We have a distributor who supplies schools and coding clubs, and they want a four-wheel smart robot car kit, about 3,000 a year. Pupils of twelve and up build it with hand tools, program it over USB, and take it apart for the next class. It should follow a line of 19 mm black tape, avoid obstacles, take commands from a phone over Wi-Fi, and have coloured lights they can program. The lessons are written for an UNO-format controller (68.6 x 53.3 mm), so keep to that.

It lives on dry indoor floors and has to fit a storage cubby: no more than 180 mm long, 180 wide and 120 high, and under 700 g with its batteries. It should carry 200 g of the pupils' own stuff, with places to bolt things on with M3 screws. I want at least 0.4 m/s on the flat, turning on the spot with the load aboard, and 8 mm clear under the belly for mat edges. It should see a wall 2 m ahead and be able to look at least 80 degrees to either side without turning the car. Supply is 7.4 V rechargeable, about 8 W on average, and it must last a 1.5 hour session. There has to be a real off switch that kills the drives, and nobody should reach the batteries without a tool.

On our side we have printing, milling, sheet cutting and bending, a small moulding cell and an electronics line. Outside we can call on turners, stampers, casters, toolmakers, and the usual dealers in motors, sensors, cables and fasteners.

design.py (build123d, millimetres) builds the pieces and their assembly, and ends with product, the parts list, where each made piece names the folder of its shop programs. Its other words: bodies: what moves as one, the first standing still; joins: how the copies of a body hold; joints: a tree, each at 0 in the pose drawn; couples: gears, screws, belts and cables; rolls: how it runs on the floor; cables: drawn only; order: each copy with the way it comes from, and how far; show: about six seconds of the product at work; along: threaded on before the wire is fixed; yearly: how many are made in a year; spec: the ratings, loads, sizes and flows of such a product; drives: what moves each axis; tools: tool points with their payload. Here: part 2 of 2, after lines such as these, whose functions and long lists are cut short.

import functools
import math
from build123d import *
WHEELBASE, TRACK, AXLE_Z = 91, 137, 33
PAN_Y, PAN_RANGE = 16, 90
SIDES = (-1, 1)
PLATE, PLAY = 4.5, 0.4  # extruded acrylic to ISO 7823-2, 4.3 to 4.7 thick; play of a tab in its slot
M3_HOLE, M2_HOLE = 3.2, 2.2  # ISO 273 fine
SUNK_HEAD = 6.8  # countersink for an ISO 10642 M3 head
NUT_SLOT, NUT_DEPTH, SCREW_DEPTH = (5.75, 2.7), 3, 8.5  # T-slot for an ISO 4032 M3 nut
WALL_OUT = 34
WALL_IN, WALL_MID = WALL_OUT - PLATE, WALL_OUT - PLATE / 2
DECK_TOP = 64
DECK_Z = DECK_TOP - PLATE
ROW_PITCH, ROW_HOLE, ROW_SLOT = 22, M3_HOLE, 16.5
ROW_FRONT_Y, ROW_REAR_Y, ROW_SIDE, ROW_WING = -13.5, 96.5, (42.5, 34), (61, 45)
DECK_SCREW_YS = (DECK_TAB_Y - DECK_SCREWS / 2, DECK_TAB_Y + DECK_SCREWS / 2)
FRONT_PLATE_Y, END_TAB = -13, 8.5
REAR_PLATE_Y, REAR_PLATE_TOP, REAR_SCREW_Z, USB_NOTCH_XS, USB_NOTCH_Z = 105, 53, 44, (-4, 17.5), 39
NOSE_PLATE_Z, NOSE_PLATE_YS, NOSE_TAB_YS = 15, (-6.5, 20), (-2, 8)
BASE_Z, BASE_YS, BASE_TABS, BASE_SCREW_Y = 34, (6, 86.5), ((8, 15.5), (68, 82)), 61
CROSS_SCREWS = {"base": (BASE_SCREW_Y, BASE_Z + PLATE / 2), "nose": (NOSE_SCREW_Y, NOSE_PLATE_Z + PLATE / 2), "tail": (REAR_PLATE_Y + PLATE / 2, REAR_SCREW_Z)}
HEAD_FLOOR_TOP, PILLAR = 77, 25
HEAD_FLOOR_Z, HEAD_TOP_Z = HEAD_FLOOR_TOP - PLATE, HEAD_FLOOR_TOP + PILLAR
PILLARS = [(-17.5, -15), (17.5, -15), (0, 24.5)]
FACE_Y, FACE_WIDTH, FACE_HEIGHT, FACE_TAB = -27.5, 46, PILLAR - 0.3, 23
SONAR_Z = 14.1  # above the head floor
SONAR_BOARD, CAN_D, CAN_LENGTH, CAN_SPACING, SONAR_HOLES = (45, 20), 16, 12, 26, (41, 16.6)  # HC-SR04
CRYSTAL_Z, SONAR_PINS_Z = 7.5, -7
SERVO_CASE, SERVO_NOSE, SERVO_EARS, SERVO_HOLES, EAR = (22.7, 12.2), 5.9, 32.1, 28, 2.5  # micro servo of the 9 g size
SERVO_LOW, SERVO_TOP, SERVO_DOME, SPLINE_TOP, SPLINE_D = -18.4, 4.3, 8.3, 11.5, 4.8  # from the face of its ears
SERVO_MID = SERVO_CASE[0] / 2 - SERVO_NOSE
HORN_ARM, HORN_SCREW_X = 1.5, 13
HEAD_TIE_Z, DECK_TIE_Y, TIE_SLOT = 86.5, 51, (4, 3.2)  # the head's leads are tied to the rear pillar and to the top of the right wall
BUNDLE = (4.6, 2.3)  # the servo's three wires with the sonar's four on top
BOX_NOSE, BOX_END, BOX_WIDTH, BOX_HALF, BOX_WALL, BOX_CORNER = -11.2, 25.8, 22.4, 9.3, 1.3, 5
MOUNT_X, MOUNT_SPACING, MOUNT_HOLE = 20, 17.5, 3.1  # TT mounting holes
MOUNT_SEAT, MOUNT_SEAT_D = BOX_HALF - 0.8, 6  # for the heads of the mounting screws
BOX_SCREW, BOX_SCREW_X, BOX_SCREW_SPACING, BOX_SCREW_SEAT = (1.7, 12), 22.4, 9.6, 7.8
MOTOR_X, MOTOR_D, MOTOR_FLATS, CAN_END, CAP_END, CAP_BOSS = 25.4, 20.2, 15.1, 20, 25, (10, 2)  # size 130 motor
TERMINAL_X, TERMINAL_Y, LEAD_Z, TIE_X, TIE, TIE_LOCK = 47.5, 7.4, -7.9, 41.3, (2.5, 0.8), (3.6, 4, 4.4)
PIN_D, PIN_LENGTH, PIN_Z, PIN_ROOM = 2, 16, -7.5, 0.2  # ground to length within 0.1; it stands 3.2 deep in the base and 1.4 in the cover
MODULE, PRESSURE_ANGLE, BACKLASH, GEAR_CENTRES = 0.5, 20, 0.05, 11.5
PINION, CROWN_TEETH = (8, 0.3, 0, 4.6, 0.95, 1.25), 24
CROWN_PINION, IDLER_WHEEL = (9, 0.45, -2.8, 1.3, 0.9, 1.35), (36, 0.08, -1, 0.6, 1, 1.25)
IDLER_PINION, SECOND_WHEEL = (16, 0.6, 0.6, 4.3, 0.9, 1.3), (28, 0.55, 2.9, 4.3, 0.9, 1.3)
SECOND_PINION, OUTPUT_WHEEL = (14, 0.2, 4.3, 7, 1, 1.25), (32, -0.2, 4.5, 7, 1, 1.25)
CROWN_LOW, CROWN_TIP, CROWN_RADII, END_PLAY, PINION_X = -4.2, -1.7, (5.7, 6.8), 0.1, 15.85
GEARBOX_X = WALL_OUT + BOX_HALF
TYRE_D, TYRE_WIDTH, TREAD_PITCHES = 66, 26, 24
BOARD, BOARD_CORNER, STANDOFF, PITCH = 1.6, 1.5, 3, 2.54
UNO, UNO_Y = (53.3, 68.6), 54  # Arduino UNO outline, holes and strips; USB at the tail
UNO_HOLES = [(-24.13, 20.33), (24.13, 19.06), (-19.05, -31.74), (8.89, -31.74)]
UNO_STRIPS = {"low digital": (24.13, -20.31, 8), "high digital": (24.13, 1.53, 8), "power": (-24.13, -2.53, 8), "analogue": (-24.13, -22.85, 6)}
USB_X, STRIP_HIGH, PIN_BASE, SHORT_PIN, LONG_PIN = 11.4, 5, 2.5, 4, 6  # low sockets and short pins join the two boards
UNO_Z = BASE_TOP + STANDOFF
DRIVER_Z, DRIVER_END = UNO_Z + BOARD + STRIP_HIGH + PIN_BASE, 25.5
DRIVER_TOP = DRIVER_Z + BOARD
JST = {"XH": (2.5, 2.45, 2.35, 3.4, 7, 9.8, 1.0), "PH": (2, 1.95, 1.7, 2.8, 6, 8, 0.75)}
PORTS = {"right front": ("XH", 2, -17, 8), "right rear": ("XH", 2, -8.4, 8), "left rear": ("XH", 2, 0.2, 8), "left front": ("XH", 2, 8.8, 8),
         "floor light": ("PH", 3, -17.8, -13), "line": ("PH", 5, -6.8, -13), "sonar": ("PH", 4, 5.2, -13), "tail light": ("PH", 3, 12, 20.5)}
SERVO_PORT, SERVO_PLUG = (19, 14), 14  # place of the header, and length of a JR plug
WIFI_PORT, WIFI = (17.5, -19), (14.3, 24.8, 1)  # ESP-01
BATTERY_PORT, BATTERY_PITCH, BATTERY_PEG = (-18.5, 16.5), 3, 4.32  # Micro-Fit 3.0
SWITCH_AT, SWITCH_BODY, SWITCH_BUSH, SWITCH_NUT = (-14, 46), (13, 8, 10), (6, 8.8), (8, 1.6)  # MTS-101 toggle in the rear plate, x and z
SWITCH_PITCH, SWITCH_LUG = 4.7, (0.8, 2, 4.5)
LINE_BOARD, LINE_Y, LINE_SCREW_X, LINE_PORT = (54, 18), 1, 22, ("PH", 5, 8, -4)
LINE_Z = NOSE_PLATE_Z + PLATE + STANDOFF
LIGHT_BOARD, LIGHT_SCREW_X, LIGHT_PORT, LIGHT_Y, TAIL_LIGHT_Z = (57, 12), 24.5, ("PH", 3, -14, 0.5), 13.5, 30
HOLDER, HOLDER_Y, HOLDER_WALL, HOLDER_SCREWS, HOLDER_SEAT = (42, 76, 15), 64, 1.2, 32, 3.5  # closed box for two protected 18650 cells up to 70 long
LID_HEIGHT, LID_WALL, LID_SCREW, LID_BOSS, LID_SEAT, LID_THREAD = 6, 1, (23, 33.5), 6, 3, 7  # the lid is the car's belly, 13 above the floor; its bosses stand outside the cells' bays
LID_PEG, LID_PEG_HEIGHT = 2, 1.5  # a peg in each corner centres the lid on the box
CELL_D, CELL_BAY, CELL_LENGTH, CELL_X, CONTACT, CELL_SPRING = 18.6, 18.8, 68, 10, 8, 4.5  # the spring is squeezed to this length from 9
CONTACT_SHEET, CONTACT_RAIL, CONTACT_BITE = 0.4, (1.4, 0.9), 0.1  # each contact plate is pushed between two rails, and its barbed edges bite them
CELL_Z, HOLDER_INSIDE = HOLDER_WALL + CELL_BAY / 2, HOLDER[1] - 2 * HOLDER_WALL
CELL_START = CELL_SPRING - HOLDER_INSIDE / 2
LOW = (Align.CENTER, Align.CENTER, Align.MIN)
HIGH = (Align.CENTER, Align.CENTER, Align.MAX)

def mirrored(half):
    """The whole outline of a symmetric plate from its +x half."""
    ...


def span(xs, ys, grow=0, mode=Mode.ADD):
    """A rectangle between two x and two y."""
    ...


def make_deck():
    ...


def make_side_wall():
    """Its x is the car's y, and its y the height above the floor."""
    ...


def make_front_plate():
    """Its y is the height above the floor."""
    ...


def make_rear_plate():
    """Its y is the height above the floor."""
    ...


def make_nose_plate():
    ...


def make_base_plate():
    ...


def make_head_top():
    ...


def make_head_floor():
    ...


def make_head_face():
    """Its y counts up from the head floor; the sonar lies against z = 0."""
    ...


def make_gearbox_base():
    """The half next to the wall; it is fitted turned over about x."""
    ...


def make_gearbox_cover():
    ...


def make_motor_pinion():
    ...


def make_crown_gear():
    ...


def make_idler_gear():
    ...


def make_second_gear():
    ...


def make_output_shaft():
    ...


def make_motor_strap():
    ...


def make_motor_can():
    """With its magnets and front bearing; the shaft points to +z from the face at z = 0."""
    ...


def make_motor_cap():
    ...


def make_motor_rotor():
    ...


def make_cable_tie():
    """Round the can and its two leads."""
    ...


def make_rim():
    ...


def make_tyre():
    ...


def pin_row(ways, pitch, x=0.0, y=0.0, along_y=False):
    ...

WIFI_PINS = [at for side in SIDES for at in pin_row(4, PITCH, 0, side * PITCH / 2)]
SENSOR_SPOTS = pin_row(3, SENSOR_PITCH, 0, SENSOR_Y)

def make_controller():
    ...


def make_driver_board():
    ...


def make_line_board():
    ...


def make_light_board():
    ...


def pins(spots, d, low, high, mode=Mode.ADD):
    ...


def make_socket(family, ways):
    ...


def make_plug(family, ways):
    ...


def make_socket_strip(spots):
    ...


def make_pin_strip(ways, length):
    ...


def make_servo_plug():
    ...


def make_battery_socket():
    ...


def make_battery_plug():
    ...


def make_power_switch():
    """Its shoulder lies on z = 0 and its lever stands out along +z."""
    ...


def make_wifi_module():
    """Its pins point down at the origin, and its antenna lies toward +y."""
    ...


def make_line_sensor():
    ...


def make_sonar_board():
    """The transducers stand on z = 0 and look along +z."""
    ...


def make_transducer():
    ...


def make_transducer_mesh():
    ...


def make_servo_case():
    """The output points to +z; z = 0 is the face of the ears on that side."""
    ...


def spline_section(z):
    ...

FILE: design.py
def make_servo_output():
    with BuildPart() as output:
        pins([(0, 0)], 9, 2.05, SERVO_DOME - 2.05)
        pins([(0, 0)], SPLINE_D, 3, SERVO_DOME + 0.2)
        extrude(spline_section(SERVO_DOME), amount=SPLINE_TOP - SERVO_DOME)
        pins([(0, 0)], 2, SPLINE_TOP - 5, SPLINE_TOP, Mode.SUBTRACT)
    return output.part


def make_servo_horn():
    with BuildPart() as horn:
        with BuildSketch():
            Polygon(*mirrored([(0.1, -3.4), (HORN_SCREW_X + 1, -2.2), (HORN_SCREW_X + 1, 2.2), (0.1, 3.4)]), align=None)
            with GridLocations(2 * HORN_SCREW_X + 2, 0, 2, 1):
                Circle(2.2)
        extrude(amount=HORN_ARM)
        Cylinder(3.5, HORN_ARM + 2.7, align=LOW)
        extrude(spline_section(HORN_ARM), amount=3, mode=Mode.SUBTRACT)
        with GridLocations(HORN_SCREW_X, 0, 3, 1):
            Hole(M2_HOLE / 2)  # the two outer holes are drilled out to this size
        with Locations(*[(side * x, 0) for side in SIDES for x in (5, 7, 9)]):
            Hole(0.5)
    return horn.part


def holder_tray(height, floor):
    """A half of the cell box, open toward +z, its floor on z = 0."""
    with BuildPart() as tray:
        Box(*HOLDER[:2], height, align=LOW)
        fillet(tray.edges().filter_by(Axis.Z), 1.5)
        with Locations((0, 0, floor)):
            Box(HOLDER[0] - 2 * HOLDER_WALL, HOLDER_INSIDE, height, align=LOW, mode=Mode.SUBTRACT)
    return tray.part


def make_cell_holder():
    """Its back lies on z = 0, and it opens toward +z. The cells stand out of it for the fingers."""
    bosses = [(side * LID_SCREW[0], side * LID_SCREW[1]) for side in SIDES]
    with BuildPart() as holder:
        add(holder_tray(HOLDER[2], HOLDER_WALL))
        with BuildSketch(Plane.XZ):  # the spine between the cells
            span((-CELL_X, CELL_X), (0, HOLDER_SEAT))
            with Locations((0, CELL_Z)), GridLocations(2 * CELL_X, 0, 2, 1):
                Circle(CELL_BAY / 2 - 0.05, mode=Mode.SUBTRACT)
        extrude(amount=HOLDER_SCREWS / 2 + SUNK_HEAD, both=True)
        Box(2 * CELL_X - CELL_BAY, HOLDER_SCREWS - 2 * SUNK_HEAD, CELL_Z, align=LOW)
        with Locations((0, 0, CELL_Z)):
            with GridLocations(2 * CELL_X, HOLDER_INSIDE - CONTACT_RAIL[1], 2, 2), GridLocations(CONTACT + CONTACT_RAIL[0] - 0.9, 0, 2, 1):
                Box(*CONTACT_RAIL, CONTACT)
            with GridLocations(2 * CELL_X, HOLDER_INSIDE - CONTACT_SHEET, 2, 2):
                Box(CONTACT - CONTACT_BITE, CONTACT_SHEET, CONTACT, mode=Mode.SUBTRACT)
        with Locations((0, 0, HOLDER_SEAT)), GridLocations(0, HOLDER_SCREWS, 1, 2):
            CounterSinkHole(M3_HOLE / 2, SUNK_HEAD / 2, counter_sink_angle=90)
        pins(bosses, LID_BOSS, 0, HOLDER[2])
        pins(bosses, 2, HOLDER[2] - LID_THREAD, HOLDER[2], Mode.SUBTRACT)  # M2, in moulded-in nuts
        pins([(side * CELL_X, HOLDER_INSIDE / 2 - 1) for side in SIDES], 2, 0, HOLDER_WALL, Mode.SUBTRACT)  # for the leads
    return holder.part


def make_holder_lid():
    """Its outside lies on z = 0. It shuts the cells in with 0.1 of play, and the screws' heads are sunk in it."""
    bosses = [(-side * LID_SCREW[0], side * LID_SCREW[1]) for side in SIDES]
    with BuildPart() as lid:
        add(holder_tray(LID_HEIGHT, LID_WALL))
        chamfer(lid.edges().group_by(Axis.Z)[0], 0.6)
        with GridLocations(HOLDER[0] - 2 * HOLDER_WALL - LID_PEG, HOLDER_INSIDE - LID_PEG, 2, 2):
            Box(LID_PEG, LID_PEG, LID_HEIGHT, align=LOW)
            with Locations((0, 0, LID_HEIGHT)):
                Cone((LID_PEG - PLAY) / 2, 0.3, LID_PEG_HEIGHT, align=LOW)
        pins(bosses, LID_BOSS, 0, LID_HEIGHT)
        pins(bosses, M2_HOLE, 0, LID_HEIGHT, Mode.SUBTRACT)
        pins(bosses, PAN_HEADS[2][0] + 0.3, 0, LID_HEIGHT - LID_SEAT, Mode.SUBTRACT)
    return lid.part


def make_cell_contact(length):
    """A stud or conical spring on a plate, which lies against the holder's end wall."""
    with BuildPart() as contact:
        Box(CONTACT, CONTACT, CONTACT_SHEET, align=LOW)
        Cone(3.5, 2.5, length, align=LOW)
    return contact.part


def make_cell():
    with BuildPart() as cell:
        Cylinder(CELL_D / 2, CELL_LENGTH - 1.2, align=LOW)
        chamfer(cell.edges().filter_by(GeomType.CIRCLE), 0.4)
        Cylinder(3.3, CELL_LENGTH, align=LOW)
    return cell.part


# ================================================================ fasteners
PAN_HEADS = {3: (5.6, 2.4), 2: (4, 1.6), 1.7: (3.2, 1.4), 1.6: (3.2, 1.3)}  # ISO 7045; 1.7 is a tapping screw
NUTS = {3: (5.5, 2.4), 2: (4, 1.6), 1.6: (3.2, 1.3)}  # ISO 4032
THIN_NUT = 1.5  # ISO 4035 M3; it leaves room under the controller


def make_pan_screw(d, length):
    head, high = PAN_HEADS[d]
    with BuildPart() as screw:
        Cylinder(head / 2, high, align=LOW)
        fillet(screw.edges().group_by(Axis.Z)[-1], 0.55 * high)
        Cylinder(d / 2, length, align=HIGH)
        chamfer(screw.edges().group_by(Axis.Z)[0], 0.12 * d)
        with Locations((0, 0, high)), PolarLocations(0, 2, angular_range=180):
            Box(0.52 * head, 0.12 * head, 0.6 * high, align=HIGH, mode=Mode.SUBTRACT)
    return screw.part


def make_countersunk_screw(length):
    with BuildPart() as screw:
        Cone(1.5, 3.36, 1.86, align=HIGH)
        Cylinder(1.5, length, align=HIGH)
        with BuildSketch():
            RegularPolygon(1, 6, major_radius=False)
        extrude(amount=-1.3, mode=Mode.SUBTRACT)
    return screw.part


def make_hexagon(d, flats, high):
    """A nut, standoff or pillar, tapped through."""
    with BuildPart() as body:
        with BuildSketch():
            RegularPolygon(flats / 2, 6, major_radius=False)
        extrude(amount=high)
        Hole(d / 2)
    return body.part


def lead_tie(corners, lock):
    """A cable tie drawn tight round the corners of what it holds."""
    with BuildPart() as tie:
        with BuildSketch():
            held = Polygon(*corners, align=None)
            offset(amount=TIE[1])
            add(held, mode=Mode.SUBTRACT)
        extrude(amount=TIE[0] / 2, both=True)
        with Locations(lock):
            Box(*TIE_LOCK)
    return tie.part


def make_head_tie():
    """Round the rear pillar and the leads, which run down its right side."""
    flat, corner = NUTS[3][0] / 2, NUTS[3][0] / math.sqrt(3)
    far = -corner - BUNDLE[1]
    return lead_tie([(corner, 0), (corner / 2, flat), (-corner / 2, flat), (far, BUNDLE[0] / 2), (far, -BUNDLE[0] / 2), (-corner / 2, -flat), (corner / 2, -flat)],
                    (-corner / 2, flat + TIE_LOCK[1] / 2 + 0.2))


def make_deck_tie():
    """Through the wall and a slot of the deck, and over the leads on the wall's tab. Its x is the car's, and its y the height above the floor."""
    inner, outer, top = -WALL_IN, ROW_HOLE / 2 - ROW_SIDE[0], DECK_TOP + BUNDLE[1]
    return lead_tie([(inner, DECK_Z), (inner, top), (inner - BUNDLE[0], top), (outer, DECK_TOP), (outer, DECK_Z)], (outer + 2, top + 1.1))


def make_gear_pin():
    with BuildPart() as pin:
        Cylinder(PIN_D / 2, PIN_LENGTH, align=LOW)
        chamfer(pin.edges().filter_by(GeomType.CIRCLE), 0.2)
    return pin.part


# ================================================================ places
def frame(origin, z_dir=(0, 0, 1), x_dir=(1, 0, 0)):
    return Location(Plane(origin, x_dir, z_dir))


OVER = Rot(180, 0, 0)
# name: side, y of the axle, the way the motor points, the turn of the output shaft in whole teeth
CORNERS = {"right front": (-1, 0, (0, 1, 0), 3), "right rear": (-1, WHEELBASE, (0, 0, 1), 0),
           "left front": (1, 0, (0, 1, 0), -8), "left rear": (1, WHEELBASE, (0, 0, 1), 16)}
GEARBOXES = [frame((side * GEARBOX_X, y, AXLE_Z), (side, 0, 0), way) for side, y, way, _ in CORNERS.values()]
SHAFTS = [box * Rot(0, 0, corner[3] * 360 / OUTPUT_WHEEL[0]) for box, corner in zip(GEARBOXES, CORNERS.values())]
WHEELS = [shaft * Pos(0, 0, TRACK / 2 - GEARBOX_X) for shaft in SHAFTS]
MOTORS = [box * frame((MOTOR_X, 0, 0), (-1, 0, 0), (0, -1, 0)) for box in GEARBOXES]
HEAD = Pos(0, PAN_Y, 0)
SERVO = HEAD * frame((0, 0, HEAD_FLOOR_TOP), (0, 0, -1), (0, 1, 0))
SONAR = HEAD * frame((0, FACE_Y + PLATE, HEAD_FLOOR_TOP + SONAR_Z), (0, -1, 0))
ON_UNO, ON_DRIVER = Pos(0, UNO_Y, UNO_Z + BOARD), Pos(0, UNO_Y, DRIVER_TOP)
UNDER_HOLDER = Pos(0, HOLDER_Y, BASE_Z) * Rot(0, 180, 0)
CELLS = [UNDER_HOLDER * Rot(0, 0, turn) * frame((-CELL_X, CELL_START, CELL_Z), (0, 1, 0)) for turn in (0, 180)]
LINE = Pos(0, LINE_Y, LINE_Z)
LIGHTS = [Pos(0, LIGHT_Y, BASE_Z - STANDOFF) * OVER, frame((0, REAR_PLATE_Y + PLATE + STANDOFF, TAIL_LIGHT_Z), (0, 1, 0), (-1, 0, 0))]
SWITCH = frame((SWITCH_AT[0], REAR_PLATE_Y, SWITCH_AT[1]), (0, 1, 0))
# backs of the boards at their screws: line board, floor light, tail light, controller
BOARD_POSTS = [board * Pos(side * x, 0, 0) for board, x in ((LINE, LINE_SCREW_X), *[(light, LIGHT_SCREW_X) for light in LIGHTS]) for side in SIDES]
BOARD_POSTS += [Pos(x, UNO_Y + y, UNO_Z) for x, y in UNO_HOLES]
MOUNTS = [box * Pos(MOUNT_X, side * MOUNT_SPACING / 2, 0) for box in GEARBOXES for side in SIDES]
T_JOINTS = [*[frame((side * WALL_IN, *at), (side, 0, 0), (0, 1, 0) if plate == "tail" else (0, 0, 1)) for side in SIDES for plate, at in CROSS_SCREWS.items()],
            *[Pos(side * WALL_MID, y, DECK_Z) for side in SIDES for y in DECK_SCREW_YS]]
EAR_HOLES = [SERVO * Pos(SERVO_MID + side * SERVO_HOLES / 2, 0, 0) for side in SIDES]
HORN_HOLES = [HEAD * Pos(side * HORN_SCREW_X, 0, DECK_TOP) for side in SIDES]
LID = UNDER_HOLDER * Pos(0, 0, HOLDER[2] + LID_HEIGHT) * Rot(0, 180, 0)
LID_HOLES = [UNDER_HOLDER * Pos(side * LID_SCREW[0], side * LID_SCREW[1], HOLDER[2]) for side in SIDES]
HOLDER_HOLES = [UNDER_HOLDER * Pos(0, side * HOLDER_SCREWS / 2, 0) for side in SIDES]
PORT = {name: ON_DRIVER * Pos(x, y, 0) for name, (_, _, x, y) in PORTS.items()}
PORT |= {"line board": LINE * Pos(*LINE_PORT[2:], BOARD), "sonar board": SONAR * Pos(0, SONAR_PINS_Z, -BOARD) * OVER,
         "floor light board": LIGHTS[0] * Pos(*LIGHT_PORT[2:], BOARD), "tail light board": LIGHTS[1] * Pos(*LIGHT_PORT[2:], BOARD)}
MOTOR_PORTS = [PORT[name] for name in CORNERS]
LIGHT_PORTS = [PORT[name] for name in ("floor light", "tail light", "floor light board", "tail light board")]
LINE_PORTS = [PORT["line"], PORT["line board"]]
LONG_STRIPS, SHORT_STRIPS = ([Pos(x, y, 0) for x, y, ways in UNO_STRIPS.values() if ways == n] for n in (8, 6))

if __name__ == "__main__":
    side_wall, rim, tyre = make_side_wall(), make_rim(), make_tyre()
    gearbox_base, gearbox_cover, strap, tie, gear_pin = make_gearbox_base(), make_gearbox_cover(), make_motor_strap(), make_cable_tie(), make_gear_pin()
    pinion, crown, idler, second, output_shaft = make_motor_pinion(), make_crown_gear(), make_idler_gear(), make_second_gear(), make_output_shaft()
    can, cap, rotor = make_motor_can(), make_motor_cap(), make_motor_rotor()
    light_board, line_sensor, transducer, mesh, cell = make_light_board(), make_line_sensor(), make_transducer(), make_transducer_mesh(), make_cell()
    spring, stud = make_cell_contact(CELL_SPRING), make_cell_contact(HOLDER_INSIDE - CELL_SPRING - CELL_LENGTH)
    sockets = {ways: make_socket("XH" if ways == 2 else "PH", ways) for ways in (2, 3, 4, 5)}
    plugs = {ways: make_plug("XH" if ways == 2 else "PH", ways) for ways in (2, 3, 4, 5)}
    socket_strips = {ways: make_socket_strip(pin_row(ways, PITCH, along_y=True)) for ways in (6, 8)}
    pin_strips = {ways: make_pin_strip(ways, SHORT_PIN) for ways in (6, 8)}
    m3x12, m3x25, m2x8, m2x10 = make_pan_screw(3, 12), make_pan_screw(3, 25), make_pan_screw(2, 8), make_pan_screw(2, 10)
    box_screw, sonar_screw, sunk_m3x10 = make_pan_screw(*BOX_SCREW), make_pan_screw(1.6, 8), make_countersunk_screw(10)
    m3_nut, m2_nut, sonar_nut = make_hexagon(3, *NUTS[3]), make_hexagon(2, *NUTS[2]), make_hexagon(1.6, *NUTS[1.6])
    thin_nut, standoff, pillar = (make_hexagon(3, NUTS[3][0], high) for high in (THIN_NUT, STANDOFF, PILLAR))
    assembly = Compound(children=[
        *[frame((x, 0, 0), (1, 0, 0), (0, 1, 0)) * side_wall for x in (-WALL_OUT, WALL_IN)],  # Side wall
        Pos(0, 0, DECK_Z) * make_deck(),  # Deck-1
        Pos(0, 0, BASE_Z) * make_base_plate(),  # Base plate-1
        Pos(0, 0, NOSE_PLATE_Z) * make_nose_plate(),  # Nose plate-1
        frame((0, FRONT_PLATE_Y + PLATE, 0), (0, -1, 0)) * make_front_plate(),  # Front plate-1
        frame((0, REAR_PLATE_Y + PLATE, 0), (0, -1, 0)) * make_rear_plate(),  # Rear plate-1
        *[at * Pos(0, 0, PLATE) * m3x12 for at in T_JOINTS],  # Frame screw
        *[at * Pos(0, 0, -NUT_DEPTH) * OVER * m3_nut for at in T_JOINTS],  # Frame nut
        *[box * OVER * gearbox_base for box in GEARBOXES],  # Gearbox base
        *[box * gearbox_cover for box in GEARBOXES],  # Gearbox cover
        *[box * Pos(BOX_SCREW_X, side * BOX_SCREW_SPACING / 2, BOX_SCREW_SEAT) * box_screw for box in GEARBOXES for side in SIDES],  # Gearbox screw
        *[box * Pos(GEAR_CENTRES, 0, PIN_Z) * gear_pin for box in GEARBOXES],  # Gear pin
        *[box * frame((PINION_X, 0, 0), (1, 0, 0), (0, 0, -1)) * pinion for box in GEARBOXES],  # Motor pinion
        *[box * Pos(GEAR_CENTRES, 0, 0) * crown for box in GEARBOXES],  # Crown gear
        *[box * idler for box in GEARBOXES],  # Idler gear
        *[box * Pos(GEAR_CENTRES, 0, 0) * second for box in GEARBOXES],  # Second gear
        *[at * output_shaft for at in SHAFTS],  # Output shaft
        *[at * can for at in MOTORS],  # Motor can
        *[at * cap for at in MOTORS],  # Motor cap
        *[at * rotor for at in MOTORS],  # Motor rotor
        *[at * Pos(0, 0, MOTOR_X - TIE_X - TIE[0] / 2) * Rot(0, 90 + 90 * side, 0) * tie for at, (side, *_) in zip(MOTORS, CORNERS.values())],  # Cable tie
        *[box * strap for box in GEARBOXES],  # Motor strap
        *[at * Pos(0, 0, MOUNT_SEAT) * m3x25 for at in MOUNTS],  # Motor screw
        *[at * Pos(0, 0, -BOX_HALF - PLATE) * OVER * m3_nut for at in MOUNTS],  # Motor nut
        *[at * rim for at in WHEELS],  # Rim
        *[at * tyre for at in WHEELS],  # Tyre
        UNDER_HOLDER * make_cell_holder(),  # Cell holder-1
        *[at * Pos(0, 0, -CELL_SPRING) * spring for at in CELLS],  # Cell spring
        *[at * Pos(0, 0, HOLDER_INSIDE - CELL_SPRING) * OVER * stud for at in CELLS],  # Cell contact
        *[at * cell for at in CELLS],  # Cell
        LID * make_holder_lid(),  # Holder lid-1
        *[at * Pos(0, 0, LID_SEAT) * m2x8 for at in LID_HOLES],  # Lid screw
        *[at * Pos(0, 0, HOLDER_SEAT) * sunk_m3x10 for at in HOLDER_HOLES],  # Holder screw
        *[at * Pos(0, 0, -PLATE) * OVER * thin_nut for at in HOLDER_HOLES],  # Holder nut
        *[at * Pos(0, 0, -STANDOFF - PLATE) * OVER * m3x12 for at in BOARD_POSTS],  # Board screw
        *[at * Pos(0, 0, -STANDOFF) * Rot(0, 0, 30) * standoff for at in BOARD_POSTS],  # Standoff
        *[at * Pos(0, 0, BOARD) * Rot(0, 0, 30) * m3_nut for at in BOARD_POSTS],  # Board nut
        Pos(0, UNO_Y, UNO_Z) * make_controller(),  # Controller-1
        *[ON_UNO * at * socket_strips[8] for at in LONG_STRIPS],  # Long socket strip
        *[ON_UNO * at * socket_strips[6] for at in SHORT_STRIPS],  # Short socket strip
        Pos(0, UNO_Y, DRIVER_Z) * make_driver_board(),  # Driver board-1
        *[Pos(0, UNO_Y, DRIVER_Z) * at * OVER * pin_strips[8] for at in LONG_STRIPS],  # Long pin strip
        *[Pos(0, UNO_Y, DRIVER_Z) * at * OVER * pin_strips[6] for at in SHORT_STRIPS],  # Short pin strip
        SWITCH * make_power_switch(),  # Power switch-1
        SWITCH * Pos(0, 0, PLATE) * make_hexagon(SWITCH_BUSH[0], *SWITCH_NUT),  # Switch nut-1
        ON_DRIVER * Pos(*BATTERY_PORT) * make_battery_socket(),  # Battery socket-1
        ON_DRIVER * Pos(*BATTERY_PORT) * make_battery_plug(),  # Battery plug-1
        ON_DRIVER * Pos(*SERVO_PORT) * make_pin_strip(3, LONG_PIN),  # Servo header-1
        ON_DRIVER * Pos(*SERVO_PORT, PIN_BASE) * make_servo_plug(),  # Servo plug-1
        ON_DRIVER * Pos(*WIFI_PORT) * make_socket_strip(WIFI_PINS),  # WiFi socket-1
        ON_DRIVER * Pos(*WIFI_PORT, STRIP_HIGH) * make_wifi_module(),  # WiFi module-1
        *[at * sockets[2] for at in MOTOR_PORTS],  # Motor socket
        *[at * plugs[2] for at in MOTOR_PORTS],  # Motor plug
        *[at * sockets[3] for at in LIGHT_PORTS],  # Light socket
        *[at * plugs[3] for at in LIGHT_PORTS],  # Light plug
        PORT["sonar"] * sockets[4],  # Sonar socket-1
        PORT["sonar"] * plugs[4],  # Sonar plug-1
        PORT["sonar board"] * make_socket("XH", 4),  # Head socket-1
        PORT["sonar board"] * make_plug("XH", 4),  # Head plug-1
        *[at * sockets[5] for at in LINE_PORTS],  # Line socket
        *[at * plugs[5] for at in LINE_PORTS],  # Line plug
        LINE * make_line_board(),  # Line board-1
        *[LINE * Pos(*at) * line_sensor for at in SENSOR_SPOTS],  # Line sensor
        *[at * light_board for at in LIGHTS],  # Light board
        HEAD * Pos(0, 0, DECK_TOP) * make_servo_horn(),  # Servo horn-1
        HEAD * Pos(0, 0, DECK_TOP) * OVER * make_pan_screw(2, 6),  # Spline screw-1
        *[at * Pos(0, 0, HORN_ARM) * m2x8 for at in HORN_HOLES],  # Horn screw
        *[at * Pos(0, 0, -PLATE) * OVER * m2_nut for at in HORN_HOLES],  # Horn nut
        SERVO * make_servo_output(),  # Servo output-1
        SERVO * make_servo_case(),  # Servo case-1
        *[at * Pos(0, 0, -EAR) * OVER * m2x10 for at in EAR_HOLES],  # Servo screw
        *[at * Pos(0, 0, PLATE) * Rot(0, 0, 30) * m2_nut for at in EAR_HOLES],  # Servo nut
        HEAD * Pos(0, 0, HEAD_FLOOR_Z) * make_head_floor(),  # Head floor-1
        HEAD * Pos(0, 0, HEAD_TOP_Z) * make_head_top(),  # Head top-1
        SONAR * Pos(0, -SONAR_Z, 0) * make_head_face(),  # Head face-1
        *[HEAD * Pos(*at, HEAD_FLOOR_TOP) * pillar for at in PILLARS],  # Head pillar
        *[HEAD * Pos(*at, HEAD_FLOOR_Z) * OVER * m3x12 for at in PILLARS],  # Head screw
        *[HEAD * Pos(*at, HEAD_TOP_Z + PLATE) * m3x12 for at in PILLARS],  # Head screw
        HEAD * Pos(*PILLARS[-1], HEAD_TIE_Z) * make_head_tie(),  # Head tie-1
        frame((0, DECK_TIE_Y, 0), (0, -1, 0)) * make_deck_tie(),  # Deck tie-1
        SONAR * make_sonar_board(),  # Sonar board-1
        *[SONAR * Pos(side * CAN_SPACING / 2, 0, 0) * transducer for side in SIDES],  # Transducer
        *[SONAR * Pos(side * CAN_SPACING / 2, 0, CAN_LENGTH - 1) * mesh for side in SIDES],  # Transducer mesh
        *[SONAR * Pos(a * SONAR_HOLES[0] / 2, b * SONAR_HOLES[1] / 2, -BOARD) * OVER * sonar_screw for a in SIDES for b in SIDES],  # Sonar screw
        *[SONAR * Pos(a * SONAR_HOLES[0] / 2, b * SONAR_HOLES[1] / 2, PLATE) * sonar_nut for a in SIDES for b in SIDES],  # Sonar nut
    ])


# ================================================================ product
def copies(piece, *numbers):
    return [f"{piece}-{n}" for n in numbers]


def point(place, *at):
    return [round(v, 2) for v in (place * Pos(*at)).position]


def way(place, *direction):
    return [round(v, 3) for v in (place * Pos(*direction)).position - place.position]


def made(folder, material, finish, **more):
    return {"folder": folder, "material": material, "finish": finish, **more}


def unit(name, material, finish, grams, **more):
    return {"bought": name, "material": material, "finish": finish, "grams": grams, **more}


def thread(d, pitch, start, end, male=False):
    return {"male": male, "d": d, "pitch": pitch, "from": start, "to": end}


def put(names, side=None, travel=None):
    return {"put": names} if side is None else {"put": names, "from": list(side), "travel": travel}


def against(direction):
    return [-v for v in direction]


UP, DOWN, LEFT, RIGHT, FRONT, REAR = (0, 0, 1), (0, 0, -1), (1, 0, 0), (-1, 0, 0), (0, -1, 0), (0, 1, 0)
BLACK, YELLOW, WHITE, IVORY = "#26282b plastic", "#ffd90a plastic", "white plastic", "#ece5cf plastic"
GEARMOTOR = "TT gearmotor: brushed DC motor size 130, 3-6 V, 9600 rpm, 1.3 A stalled, with suppression capacitor, on a greased 48:1 gearbox"
WHEEL_UNIT = "TT wheel 66 x 26 with rubber tyre, for the 5.4 x 3.7 shaft"
SWITCH_UNIT = "toggle switch MTS-101, 6 A, with its nut"
SERVO_UNIT = "micro servo of the 9 g size with metal gears and potentiometer, 5 V 0.6 A, 0.15 N m"
SONAR_UNIT = "ultrasonic distance sensor HC-SR04, 5 V 15 mA"
HOLDER_UNIT = "battery holder for two 18650 cells in series, with screwed lid and leads"
BLACK_SCREW = {"finish": "blackened steel"}
GEARMOTOR_PARTS = {"Gearbox base": ("ABS", YELLOW, 3.5), "Gearbox cover": ("ABS", YELLOW, 3.1), "Motor strap": ("TPE", "clear", 0.4),
                   "Motor can": ("steel", "zinc steel", 10), "Motor cap": ("PA6", "black plastic", 1.5), "Motor rotor": ("steel", "steel", 5.5),
                   "Gear pin": ("steel", "steel", 0.4), "Gearbox screw": ("steel", "zinc steel", 0.3),
                   **{name: ("acetal (POM)", WHITE, grams) for name, grams in
                      (("Motor pinion", 0.1), ("Crown gear", 0.4), ("Idler gear", 0.7), ("Second gear", 0.5), ("Output shaft", 1.6))}}

pieces = {
    **{name: made(name.lower().replace(" ", "_"), "acrylic", BLACK) for name in
       ("Side wall", "Deck", "Base plate", "Nose plate", "Front plate", "Rear plate", "Head floor", "Head top", "Head face")},
    **{name: made(name.lower().replace(" ", "_"), "FR4", "black plastic") for name in ("Controller", "Driver board", "Line board", "Light board")},
    **{name: unit(GEARMOTOR, *stuff) for name, stuff in GEARMOTOR_PARTS.items()},
    "Rim": unit(WHEEL_UNIT, "ABS", YELLOW, 10.6), "Tyre": unit(WHEEL_UNIT, "rubber NR", "black rubber", 21.6),
    "Cable tie": unit("cable tie 2.5 x 100", "PA6", WHITE, 0.2, flexible=True),
    **{f"{name} tie": unit("cable tie 2.5 x 100, black", "PA6", "black plastic", 0.2, flexible=True) for name in ("Head", "Deck")},
    "Servo case": unit(SERVO_UNIT, "ABS", "black plastic", 10.5),
    "Servo output": unit(SERVO_UNIT, "brass C360", "brass", 2.9, threads=[thread(2, 0.4, [0, 0, SPLINE_TOP], [0, 0, SPLINE_TOP - 5])]),
    "Servo horn": unit("two-armed horn, 20-tooth spline 4.8", "PA6", "black plastic", 0.4),
    "Sonar board": unit(SONAR_UNIT, "FR4", "#d9dbd6 plastic", 4), "Transducer": unit(SONAR_UNIT, "aluminium", "aluminium", 2),
    "Transducer mesh": unit(SONAR_UNIT, "steel", "dark grey paint", 0.1),
    "WiFi module": unit("Wi-Fi module ESP-01, 3.3 V 250 mA", "FR4", "#55595c plastic", 1.5),
    "Line sensor": unit("reflective infrared sensor TCRT5000L", "PC", "black plastic", 0.4),
    "Cell holder": unit(HOLDER_UNIT, "ABS", "black plastic", 10, threads=[
        thread(2, 0.4, *[[side * LID_SCREW[0], side * LID_SCREW[1], HOLDER[2] - depth] for depth in (0, LID_THREAD)]) for side in SIDES]),
    "Holder lid": unit(HOLDER_UNIT, "ABS", "black plastic", 4.8), "Cell spring": unit(HOLDER_UNIT, "spring steel", "nickel", 0.6),
    "Cell contact": unit(HOLDER_UNIT, "steel", "nickel", 0.4),
    "Cell": unit("18650 lithium-ion cell 3.7 V 2.6 Ah, with protection circuit and thermistor", "steel", "#2f62b0 plastic", 46),  # the thermistor is the PTC under its cap
    "Power switch": unit(SWITCH_UNIT, "steel", "nickel", 4, threads=[thread(SWITCH_BUSH[0], 0.75, [0, 0, 0], [0, 0, SWITCH_BUSH[1]], male=True)]),
    "Switch nut": unit(SWITCH_UNIT, "brass C360", "nickel", 0.4, threads=[thread(SWITCH_BUSH[0], 0.75, [0, 0, 0], [0, 0, SWITCH_NUT[1]])]),
    "Battery socket": unit("Micro-Fit 3.0 header 43650-0200, 8 A", "PA6", "black plastic", 0.6),
    "Battery plug": unit("Micro-Fit 3.0 plug 43645-0200, 8 A", "PA6", "black plastic", 0.5),
    **{f"{name} {kind}": unit(f"JST {family} {kind}, {ways} ways, {amps} A", "PA6", IVORY, 0.1 * ways) for kind in ("socket", "plug")
       for name, family, ways, amps in (("Motor", "XH", 2, 3), ("Light", "PH", 3, 2), ("Sonar", "PH", 4, 2), ("Head", "XH", 4, 3), ("Line", "PH", 5, 2))},
    **{f"{name} {kind} strip": unit(f"low {kind} header 2.54, 1 x {ways}", "PA6", "black plastic", 0.07 * ways) for kind in ("socket", "pin") for name, ways in (("Long", 8), ("Short", 6))},
    "Servo header": unit("pin header 2.54, 1 x 3", "PA6", "black plastic", 0.2), "Servo plug": unit("JR plug 2.54, 3 ways", "PA6", "black plastic", 0.3),
    "WiFi socket": unit("low socket header 2.54, 2 x 4", "PA6", "black plastic", 0.4),
    "Standoff": unit("hexagon standoff M3 x 3", "brass C360", "brass", 0.5, threads=[thread(3, 0.5, [0, 0, 0], [0, 0, STANDOFF])]),
    "Head pillar": unit("hexagon standoff M3 x 25", "aluminium", "aluminium", 1.3, threads=[thread(3, 0.5, [0, 0, 0], [0, 0, PILLAR])]),
    "Frame screw": {"bought": "ISO7045 M3x12", **BLACK_SCREW}, "Head screw": {"bought": "ISO7045 M3x12", **BLACK_SCREW},
    "Board screw": {"bought": "ISO7045 M3x12", **BLACK_SCREW},
    "Motor screw": {"bought": "ISO7045 M3x25"},  # with a nylon locking patch against the motor's shaking
    "Holder screw": {"bought": "ISO10642 M3x10"}, "Holder nut": {"bought": "ISO4035 M3"}, "Lid screw": {"bought": "ISO7045 M2x8", **BLACK_SCREW},
    "Horn screw": {"bought": "ISO7045 M2x8", **BLACK_SCREW}, "Servo screw": {"bought": "ISO7045 M2x10", **BLACK_SCREW},
    "Spline screw": {"bought": "ISO7045 M2x6"}, "Sonar screw": {"bought": "ISO7045 M1.6x8"}, "Sonar nut": {"bought": "ISO4032 M1.6"},
    **{f"{name} nut": {"bought": "ISO4032 M3"} for name in ("Frame", "Motor", "Board")},
    **{f"{name} nut": {"bought": "ISO4032 M2"} for name in ("Horn", "Servo")},
}

SOLDERED = {
    "Controller-1": [*copies("Long socket strip", 1, 2, 3), "Short socket strip-1"],
    "Driver board-1": [*copies("Long pin strip", 1, 2, 3), "Short pin strip-1", "Battery socket-1", "Servo header-1", "WiFi socket-1",
                       *copies("Motor socket", 1, 2, 3, 4), *copies("Light socket", 1, 2), "Sonar socket-1", "Line socket-1"],
    "Line board-1": ["Line socket-2", *copies("Line sensor", 1, 2, 3)],
    "Light board-1": ["Light socket-3"], "Light board-2": ["Light socket-4"], "Sonar board-1": ["Head socket-1"]}
SONAR_PARTS = ["Sonar board-1", *copies("Transducer", 1, 2), *copies("Transducer mesh", 1, 2)]

bodies = {"chassis": ["Side wall-1"],
          "head": ["Servo case-1", "Head floor-1", "Head top-1", "Head face-1", *SONAR_PARTS, "Head socket-1", "Head plug-1", *copies("Sonar screw", 1, 2, 3, 4), *copies("Sonar nut", 1, 2, 3, 4),
                   *copies("Servo screw", 1, 2), *copies("Servo nut", 1, 2), *copies("Head pillar", 1, 2, 3), *copies("Head screw", *range(1, 7)), "Head tie-1"]}
joints = [{"name": "pan", "type": "hinge", "on": "chassis", "moves": "head", "at": [0, PAN_Y, HEAD_FLOOR_Z], "axis": [0, 0, 1], "range": [-PAN_RANGE, PAN_RANGE]}]
drives = [{"joint": "pan", "by": ["Servo case-1", "Servo output-1"], "rated": 0.05, "peak": 0.15, "speed": 500}]
joins = [*[[part, board, "solder"] for board, parts in SOLDERED.items() for part in parts],
         # plugs and pin strips hold by their sprung contacts and friction locks, and pull out by hand
         *[[f"{name} plug-{n}", f"{name} socket-{n}", "press"]
           for name, count in (("Motor", 4), ("Light", 4), ("Sonar", 1), ("Head", 1), ("Line", 2)) for n in range(1, count + 1)],
         *[[f"{name} pin strip-{n}", f"{name} socket strip-{n}", "press"] for name, count in (("Long", 3), ("Short", 1)) for n in range(1, count + 1)],
         ["Servo plug-1", "Servo header-1", "press"], ["WiFi module-1", "WiFi socket-1", "press"], ["Battery plug-1", "Battery socket-1", "snap"],
         *[[f"Cell {part}-{n}", "Cell holder-1", "press"] for part in ("spring", "contact") for n in (1, 2)],
         ["Head tie-1", "Head pillar-3", "tie"], ["Deck tie-1", "Deck-1", "tie"]]
# A laden turn on the spot takes up to 0.055 N m and 0.48 A for its few seconds.
couples, gearmotor_steps = [], []

for n, (corner, box) in enumerate(zip(CORNERS, GEARBOXES), 1):
    along, sense = way(box, 1, 0, 0), CORNERS[corner][0]  # all four wheels count their turn about +x
    train = [("wheel", ["Output shaft", "Rim", "Tyre"], 0, LEFT), ("second gear", ["Second gear"], GEAR_CENTRES, LEFT), ("idler", ["Idler gear"], 0, LEFT),
             ("crown", ["Crown gear"], GEAR_CENTRES, LEFT), ("rotor", ["Motor pinion", "Motor rotor"], MOTOR_X, along)]
    ratios = [-OUTPUT_WHEEL[0] / SECOND_PINION[0], -SECOND_WHEEL[0] / IDLER_PINION[0], -IDLER_WHEEL[0] / CROWN_PINION[0], sense * CROWN_TEETH / PINION[0]]
    for name, parts, x, axis in train:
        bodies[f"{corner} {name}"] = [f"{part}-{n}" for part in parts]
        joints.append({"name": f"{corner} {name}", "type": "hinge", "on": "chassis", "moves": f"{corner} {name}", "at": point(box, x, 0, 0), "axis": list(axis)})
    couples += [{"follows": f"{corner} {fast[0]}", "drive": f"{corner} {slow[0]}", "ratio": ratio, "between": [f"{fast[1][0]}-{n}", f"{slow[1][0]}-{n}"]}
                for slow, fast, ratio in zip(train, train[1:], ratios)]
    drives.append({"joint": f"{corner} wheel", "by": [f"Motor can-{n}", f"Motor rotor-{n}"], "rated": 0.025, "peak": 0.08, "speed": 1200})
    joins += [[f"Rim-{n}", f"Output shaft-{n}", "press"], [f"Cable tie-{n}", f"Motor can-{n}", "tie"]]
    gearmotor = [f"{part}-{k}" for part in GEARMOTOR_PARTS for k in ((2 * n - 1, 2 * n) if part == "Gearbox screw" else (n,))]
    gearmotor_steps.append({"group": f"{corner} gearmotor", "steps": [put(gearmotor), {"put": [f"Cable tie-{n}"], "in_place": "tied"}]})


def wall_group(side, number, outward):
    mounts = range(4 * number - 3, 4 * number + 1)
    return {"group": f"{side} side", "steps": [put([f"Side wall-{number}"]), *[put([f"@{side} {end} gearmotor"], outward, 20) for end in ("front", "rear")],
                                               put(copies("Motor screw", *mounts), outward, 35), put(copies("Motor nut", *mounts), against(outward), 10)]}


def board_group(name, board, side):
    """Through-hole parts go into a board from its top, and pin strips and sensors from below."""
    below = [part for part in SOLDERED[board] if "pin strip" in part or "sensor" in part]
    above = [part for part in SOLDERED[board] if part not in below]
    return {"group": name, "steps": [put([board]), put(above, side, 10), *[put(below, against(side), 10)] * bool(below)]}


def post_steps(posts, side):
    """A standoff makes each screw fast to the plate before its board goes on."""
    return [put(copies("Board screw", *posts), against(side), 20), put(copies("Standoff", *posts), side, 15)]


def board_steps(name, posts, side):
    return [put([f"@{name}"], side, 20), put(copies("Board nut", *posts), side, 10)]


def t_joint_steps(number, nut_side, screw_side):
    """One hand holds the nut in its slot while the other drives the screw, so that no nut is carried loose."""
    return [put([f"Frame nut-{number}"], nut_side, 25), put([f"Frame screw-{number}"], screw_side, 20)]


LINE_POSTS, FLOOR_POSTS, TAIL_POSTS, UNO_POSTS = (1, 2), (3, 4), (5, 6), (7, 8, 9, 10)
NUT_SIDES = {"base": DOWN, "nose": DOWN, "tail": REAR}
order = [
    *gearmotor_steps,
    board_group("controller", "Controller-1", UP), board_group("driver", "Driver board-1", UP), board_group("line tracker", "Line board-1", UP),
    board_group("floor light", "Light board-1", DOWN), board_group("tail light", "Light board-2", REAR),
    wall_group("right", 1, RIGHT), wall_group("left", 2, LEFT),
    {"group": "base", "steps": [
        put(["Base plate-1"]), *post_steps(UNO_POSTS, UP), *post_steps(FLOOR_POSTS, DOWN), *board_steps("floor light", FLOOR_POSTS, DOWN), put(["Light plug-3"], DOWN, 15),
        put(["Cell holder-1", *copies("Cell spring", 1, 2), *copies("Cell contact", 1, 2)], DOWN, 20), put(copies("Holder screw", 1, 2), DOWN, 30), put(copies("Holder nut", 1, 2), UP, 10),
        *board_steps("controller", UNO_POSTS, UP), put(["@driver"], UP, 20), put(["WiFi module-1"], UP, 20)]},
    {"group": "nose", "steps": [put(["Nose plate-1"]), *post_steps(LINE_POSTS, UP), *board_steps("line tracker", LINE_POSTS, UP), put(["Line plug-2"], UP, 15)]},
    {"group": "tail", "steps": [put(["Rear plate-1"]), put(["Power switch-1"], FRONT, 25), put(["Switch nut-1"], REAR, 20),
                                *post_steps(TAIL_POSTS, REAR), *board_steps("tail light", TAIL_POSTS, REAR), put(["Light plug-4"], REAR, 15)]},
    {"group": "sonar", "steps": [put(SONAR_PARTS), put(["Head socket-1"], REAR, 10), put(["Head face-1"], FRONT, 20),
                                 put(copies("Sonar screw", 1, 2, 3, 4), REAR, 10), put(copies("Sonar nut", 1, 2, 3, 4), FRONT, 10), put(["Head plug-1"], REAR, 10)]},
    {"group": "head", "steps": [
        put(["Head floor-1"]), put(["Servo case-1", "Servo output-1"], UP, 20), put(copies("Servo screw", 1, 2), UP, 30), put(copies("Servo nut", 1, 2), DOWN, 10),
        put(copies("Head screw", 1, 2, 3), DOWN, 15), put(copies("Head pillar", 1, 2, 3), UP, 25), put(["@sonar"], UP, 35), {"put": ["Head tie-1"], "in_place": "tied"},
        put(["Head top-1"], UP, 15), put(copies("Head screw", 4, 5, 6), UP, 15)]},
    {"group": "deck", "steps": [put(["Deck-1"]), put(["Servo horn-1"], UP, 10), put(copies("Horn screw", 1, 2), UP, 15), put(copies("Horn nut", 1, 2), DOWN, 10),
                                put(["@head"], UP, 15), put(["Spline screw-1"], DOWN, 15)]},
    # each screwed cross plate is made fast to the right wall before the left wall goes on
    put(["@right side"]), *[step for n, (plate, side) in enumerate(NUT_SIDES.items(), 1) for step in (put([f"@{plate}"], LEFT, 20), *t_joint_steps(n, side, RIGHT))],
    put(["Front plate-1"], LEFT, 20), put(["@left side"], LEFT, 20), *[step for n, side in enumerate(NUT_SIDES.values(), 4) for step in t_joint_steps(n, side, LEFT)],
    put(["Battery plug-1"], REAR, 10), put([*copies("Motor plug", 1, 2, 3, 4), *copies("Light plug", 1, 2), "Line plug-1"], UP, 20),
    put(["@deck"], UP, 35), *[step for n, side in enumerate((RIGHT, RIGHT, LEFT, LEFT), 7) for step in t_joint_steps(n, side, UP)],
    {"put": ["Sonar plug-1"], "path": [[0, 0, 9], [0, 20, 0], [0, 0, 30]]}, put(["Servo plug-1"], UP, 20), {"put": ["Deck tie-1"], "in_place": "tied"},
    *[put([f"Rim-{n}", f"Tyre-{n}"], (side, 0, 0), 20) for n, (side, *_) in enumerate(CORNERS.values(), 1)],
    put(copies("Cell", 1, 2), DOWN, 25), put(["Holder lid-1"], DOWN, 15), put(copies("Lid screw", 1, 2), DOWN, 15)]


def wire(colour, d, corners, on_head=0):
    """One insulated wire through its corners, each bent as widely as its legs allow; the first on_head corners turn with the head."""
    corners = [Vector(corner) for corner in corners]
    legs = [b - a for a, b in zip(corners, corners[1:])]
    tangents = [0, *[math.tan(math.radians(a.get_angle(b)) / 2) for a, b in zip(legs, legs[1:])], 0]
    radii = [leg.length / max(a + b, 0.001) for leg, a, b in zip(legs, tangents, tangents[1:])]
    cuts = [0, *[min(a, b, 12 * d) * tangent for a, b, tangent in zip(radii, radii[1:], tangents[1:])], 0]
    through = []
    for k, leg in enumerate(legs):
        ahead = leg.normalized()
        ends = [(k, corners[k] + ahead * cuts[k]), (k + 1, corners[k + 1] - ahead * cuts[k + 1])]
        for corner, at in ends[:1 + (leg.length - cuts[k] - cuts[k + 1] > 0.5)]:
            through.append(["head" if corner < on_head else "chassis", [round(v, 2) for v in at], [round(v, 3) for v in ahead]])
    through[-1][1] = [round(v, 2) for v in corners[-1]]
    return {"d": d, "finish": f"{colour} plastic", "through": through}


def loom(colours, d, rows, on_head=0):
    """Wires side by side. Each row is a corner of the middle line and the step from wire to wire there."""
    return [wire(colour, d, [Vector(at) + Vector(step) * (k - (len(colours) - 1) / 2) for at, step in rows], on_head) for k, colour in enumerate(colours)]


def plug_top(port, family="PH", beyond=0):
    return point(PORT[port], 0, 0, JST[family][5] + beyond)


def into_plug(port, family, rise, step):
    return [(plug_top(port, family, rise), step), (plug_top(port, family), step)]


def front_motor_leads(side, port):
    x, rise_x, leads = side * (GEARBOX_X + LEAD_Z), side * (WALL_IN - 1.4), []
    for colour, k in ((RED, -side), ("black", side)):
        z, end = AXLE_Z + k * TERMINAL_Y, Vector(plug_top(port, "XH")) + Vector(side * k * JST["XH"][0] / 2, 0, 0)
        through_wall = [(x, 37.4, z), (rise_x, 37.4, z)] if k > 0 else [(x, 39.6, z), (side * 31.8, 36, z + 1.5), (side * 31.8, 35.6, 39), (rise_x, 35.6, 45)]
        leads.append(wire(colour, 1.2, [(x, TERMINAL_X, z), *through_wall, (rise_x, through_wall[-1][1], 54.3 - 1.3 * k), (rise_x, 58.5 + 0.9 * k, 54.3 - 1.3 * k),
                                        (side * 26, 58.5 + 0.9 * k, 66.3 - 0.7 * k), (end.X, end.Y, 66.3 - 0.7 * k), end]))
    return leads


def rear_motor_leads(side, port, lane):
    x, top = side * (GEARBOX_X + LEAD_Z), AXLE_Z + TERMINAL_X
    return loom((RED, "black")[::-side], 1.2, [
        ((x, WHEELBASE, top), (0, 2 * TERMINAL_Y, 0)), ((x, WHEELBASE, 73), (0, 2 * TERMINAL_Y, 0)), ((side * WALL_MID, WHEELBASE, 69), (0, 11.5, 0)),
        ((side * WALL_MID, WHEELBASE, 61), (0, 2.4, 0)), ((side * WALL_MID, WHEELBASE, 55.8), (0, 1.3, 0)),
        ((lane, WHEELBASE, 56.8), (-side * 1.3, 1.3, 0)), ((lane, 80, 56.8), (-side * 1.3, 0, 0)),
        ((lane, 74, 66), (-side * 1.6, 0, 0)), *into_plug(port, "XH", 4.5, (-side * JST["XH"][0], 0, 0))])


def head_leads(colours, d, layer, inside, beyond):
    """Wires from the head: down the rear pillar under one tie, round a 105 mm loop that lets the head turn, and along the wall's tab under the other tie.
    layer: their distance from pillar and tab; inside, beyond: the rows before the first tie and after the second."""
    pitch, nest = 1.08 * d, 1.5 * layer
    x, y, on_tab = -NUTS[3][0] / math.sqrt(3) - layer, PAN_Y + PILLARS[-1][1], DECK_TOP + layer
    high, low, along, across = HEAD_TIE_Z + 10 - nest, HEAD_FLOOR_TOP + 1 + layer, (0, pitch, 0), (-pitch, 0, 0)
    on_head = [*inside, ((LEAD_LANE, 17, high - nest), (-pitch * 0.7, 0, pitch * 0.7)), ((LEAD_LANE, 28, high), across), ((LEAD_LANE, y, high), (-pitch, pitch, 0)),
               *[((x, y, z), along) for z in (high, HEAD_TIE_Z + TIE[0] / 2, HEAD_TIE_Z - TIE[0] / 2, low)], ((-16, y, low), along)]
    loop = [((-34, 42, 80 + nest), along), ((-53, 50, 77 + nest), (pitch, 0.6 * pitch, 0)), ((-49, 73, 70 + nest), (0.9 * pitch, -0.9 * pitch, 0)),
            ((-WALL_MID, 70, 68 + nest), (-pitch, -pitch, 0)), *[((-WALL_MID, DECK_TIE_Y + step, on_tab), across) for step in (9, TIE[0] / 2, -TIE[0] / 2)],
            ((-WALL_MID, DECK_TIE_Y - 8, on_tab), (-pitch, -pitch, 0))]
    return loom(colours, d, [*on_head, *loop, *beyond], len(on_head))


def battery_lead(colour, start, rise, plug):
    """From under the power switch, up round its side and forward to the plug, with slack to pull that out."""
    return wire(colour, BATTERY_WIRE, [*start, (*start[-1][:2], OVER_HOLDER), (*rise, OVER_HOLDER), (*rise, plug[2]), (plug[0], plug[1] + 5, plug[2]), plug])


# Supply rails
#   Battery, 7.4 V (8.4 V full), 3.7 A peak (four motors at 0.67 A, and 1 A for the converter):
#     holder leads > 6 A power switch in the rear plate > Micro-Fit plug > 4 A resettable fuse > reverse-polarity transistor.
#     The switch is the stop: it cuts these three rails and all five drives. A USB cable feeds the controller alone.
#   5 V, 2 A (1.35 A peak): step-down converter on the driver board, for the servo, sonar, line board, lights and, through a diode and the pin strips, the controller.
#   3.3 V, 0.8 A: linear regulator on the driver board, for the Wi-Fi module in its socket and the board's own small controller.
# Loads
#   Four wheel motors: half a DRV8411 each, which chops it to 0.67 A whatever the program does, so that a held motor takes 2 W and its gears are spared;
#     a small controller of the board's own reads the four currents and puts the bridges to sleep before a motor gets hot;
#     the program keeps to 70% duty. A red and black pair with an XH plug, alike on all four: red from the same tab to pin 1. No brakes or encoders.
#   Servo, 0.6 A stalled: D9; signal, 5 V and ground in a JR plug. Sonar, 15 mA: trigger on D13, echo on D12; four wires.
#     Both leads leave the head above its floor, and the loop between their two ties stands in the open, behind and beside the head.
#   Line board, 70 mA: A0 to A2; five wires. Floor light and tail light, 180 mA each: D7 and D8; three wires each.
RED, ORANGE, GREEN, SIGNAL_YELLOW = "#d8343c", "#f08a24", "#14957f", "#f5d327"
PH_STEP, XH_STEP, FLAT = (JST["PH"][0], 0, 0), (JST["XH"][0], 0, 0), (1.1, 0, 0)
LEAD_LANE, BATTERY_WIRE, OVER_HOLDER = -13.5, 1.4, BASE_Z + 4.5
PLUG_PLUS, PLUG_MINUS = (point(ON_DRIVER, BATTERY_PORT[0] + side * BATTERY_PITCH / 2, BATTERY_PORT[1] + 16, 2.2) for side in (1, -1))
HOLDER_PLUS, HOLDER_MINUS = ([point(UNDER_HOLDER, side * CELL_X, HOLDER_INSIDE / 2 - 1, z) for z in (CELL_Z - CONTACT / 2, 0)] for side in SIDES)
LUG_IN, LUG_OUT = (point(SWITCH, side * SWITCH_PITCH / 2, SWITCH_LUG[1] / 2, 1 - SWITCH_BODY[2] - SWITCH_LUG[2]) for side in (1, -1))
cables = [
    *front_motor_leads(-1, "right front"), *front_motor_leads(1, "left front"), *rear_motor_leads(-1, "right rear", -11), *rear_motor_leads(1, "left rear", 6.5),
    wire(RED, BATTERY_WIRE, [*HOLDER_PLUS, (*HOLDER_PLUS[0][:2], OVER_HOLDER), (*LUG_IN[:2], OVER_HOLDER), LUG_IN]),
    battery_lead(RED, [LUG_OUT], (-22.5, 98.5), PLUG_PLUS), battery_lead("black", HOLDER_MINUS, (-24.5, 101), PLUG_MINUS),
    wire("black", BATTERY_WIRE, [point(UNDER_HOLDER, side * CELL_X, 1 - HOLDER_INSIDE / 2, z)  # puts the two cells in series
                                 for side in SIDES for z in (HOLDER_WALL + 0.8, CELL_Z - CONTACT / 2)[::side]]),
    *loom((RED, GREEN, "black"), 1, [(plug_top("floor light board"), PH_STEP), (plug_top("floor light board", beyond=4), PH_STEP), ((-12, 21.5, 17.4), FLAT), ((-8.5, 21.5, 33), FLAT),
                                     ((-8.5, 17.8, 39.5), FLAT), ((-13, 17.8, 56), FLAT), ((-17, 31.5, 56), FLAT), ((-17.5, 32.5, 64), FLAT), *into_plug("floor light", "PH", 3.8, PH_STEP)]),
    *loom((RED, GREEN, "black"), 1, [(plug_top("tail light board"), against(PH_STEP)), (plug_top("tail light board", beyond=3.5), against(PH_STEP)), ((3, 125, 43), against(FLAT)),
                                     ((1, 112, 48), (-0.8, 0, -0.8)), ((1, 97, 52), (0, 0, -1.1)), ((12, 88, 53), (0.8, 0.5, -0.8)), ((12, 82.2, 54), FLAT), ((12, 82.2, 64), FLAT),
                                     *into_plug("tail light", "PH", 3.8, PH_STEP)]),
    *loom((RED, "black", GREEN, ORANGE, SIGNAL_YELLOW), 1, [
        (plug_top("line board"), PH_STEP), (plug_top("line board", beyond=4), PH_STEP), ((19, -3, 45), FLAT), ((14, 1, 56.5), FLAT), ((-6.8, 20, 56.5), FLAT),
        ((-6.8, 31.5, 56.5), FLAT), ((-6.8, 32.5, 64), FLAT), *into_plug("line", "PH", 3.8, PH_STEP)]),
    *head_leads((RED, RED, RED, "black"), 1, 1.75,
                [(plug_top("sonar board", "XH"), XH_STEP), (plug_top("sonar board", "XH", 4.4), (2.5, 0, 1.1)), ((LEAD_LANE, 8.8, 85.5), (0, 0, 1.1))],
                [((-20, 44, 66.5), (0, -1.1, 0)), ((-3, 49, 65), (0, -1.1, 0)), ((5.2, 49, 65), (-1.3, -1.3, 0)), *into_plug("sonar", "PH", 4.8, against(PH_STEP))]),
    *head_leads(("black", RED, SIGNAL_YELLOW), 1.2, 0.6,
                [(point(SERVO, -SERVO_NOSE, 0, -15.5), (0, 0, 1.25)), (point(SERVO, -SERVO_NOSE - 4.5, 0, -15.5), (0, 0, 1.25)), ((LEAD_LANE, 5.6, 93.5), (0, 0, 1.25))],
                [((-22, 45, 64.6), (0, -1.3, 0)), ((-16, 51, 64), (0.9, -0.9, 0)), ((-3, 54, 71), (0.5, -1.25, 0)),
                 *[(point(ON_DRIVER, *SERVO_PORT, PIN_BASE + SERVO_PLUG + rise), (0, -PITCH, 0)) for rise in (4.5, 0)]])]

product = {
    "name": "Four-wheel smart robot car kit", "yearly": 3000,
    "pieces": pieces, "bodies": bodies, "joins": joins, "joints": joints, "couples": couples, "drives": drives, "cables": cables, "order": order,
    "rolls": {"along": list(FRONT), "wheels": [[f"{corner} wheel", f"Tyre-{n}"] for n, corner in enumerate(CORNERS, 1)]},
    "tools": [{"on": "Deck-1", "at": [0, ROW_REAR_Y - 6, DECK_TOP], "payload_kg": 0.2}],
    "show": [{"move": {"roll": 200}, "seconds": 1.5}, {"move": {"pan": 80}, "seconds": 0.8}, {"move": {"pan": -80}, "seconds": 1.2},
             {"move": {"pan": 0}, "seconds": 0.8}, {"move": {"roll": 0}, "seconds": 1.7}],
    "spec": {"size": [TRACK + TYRE_WIDTH, WHEELBASE + TYRE_D, 109], "volts": 7.4, "watts": 8, "run_hours": 1.5,
             "grams": 635},
}
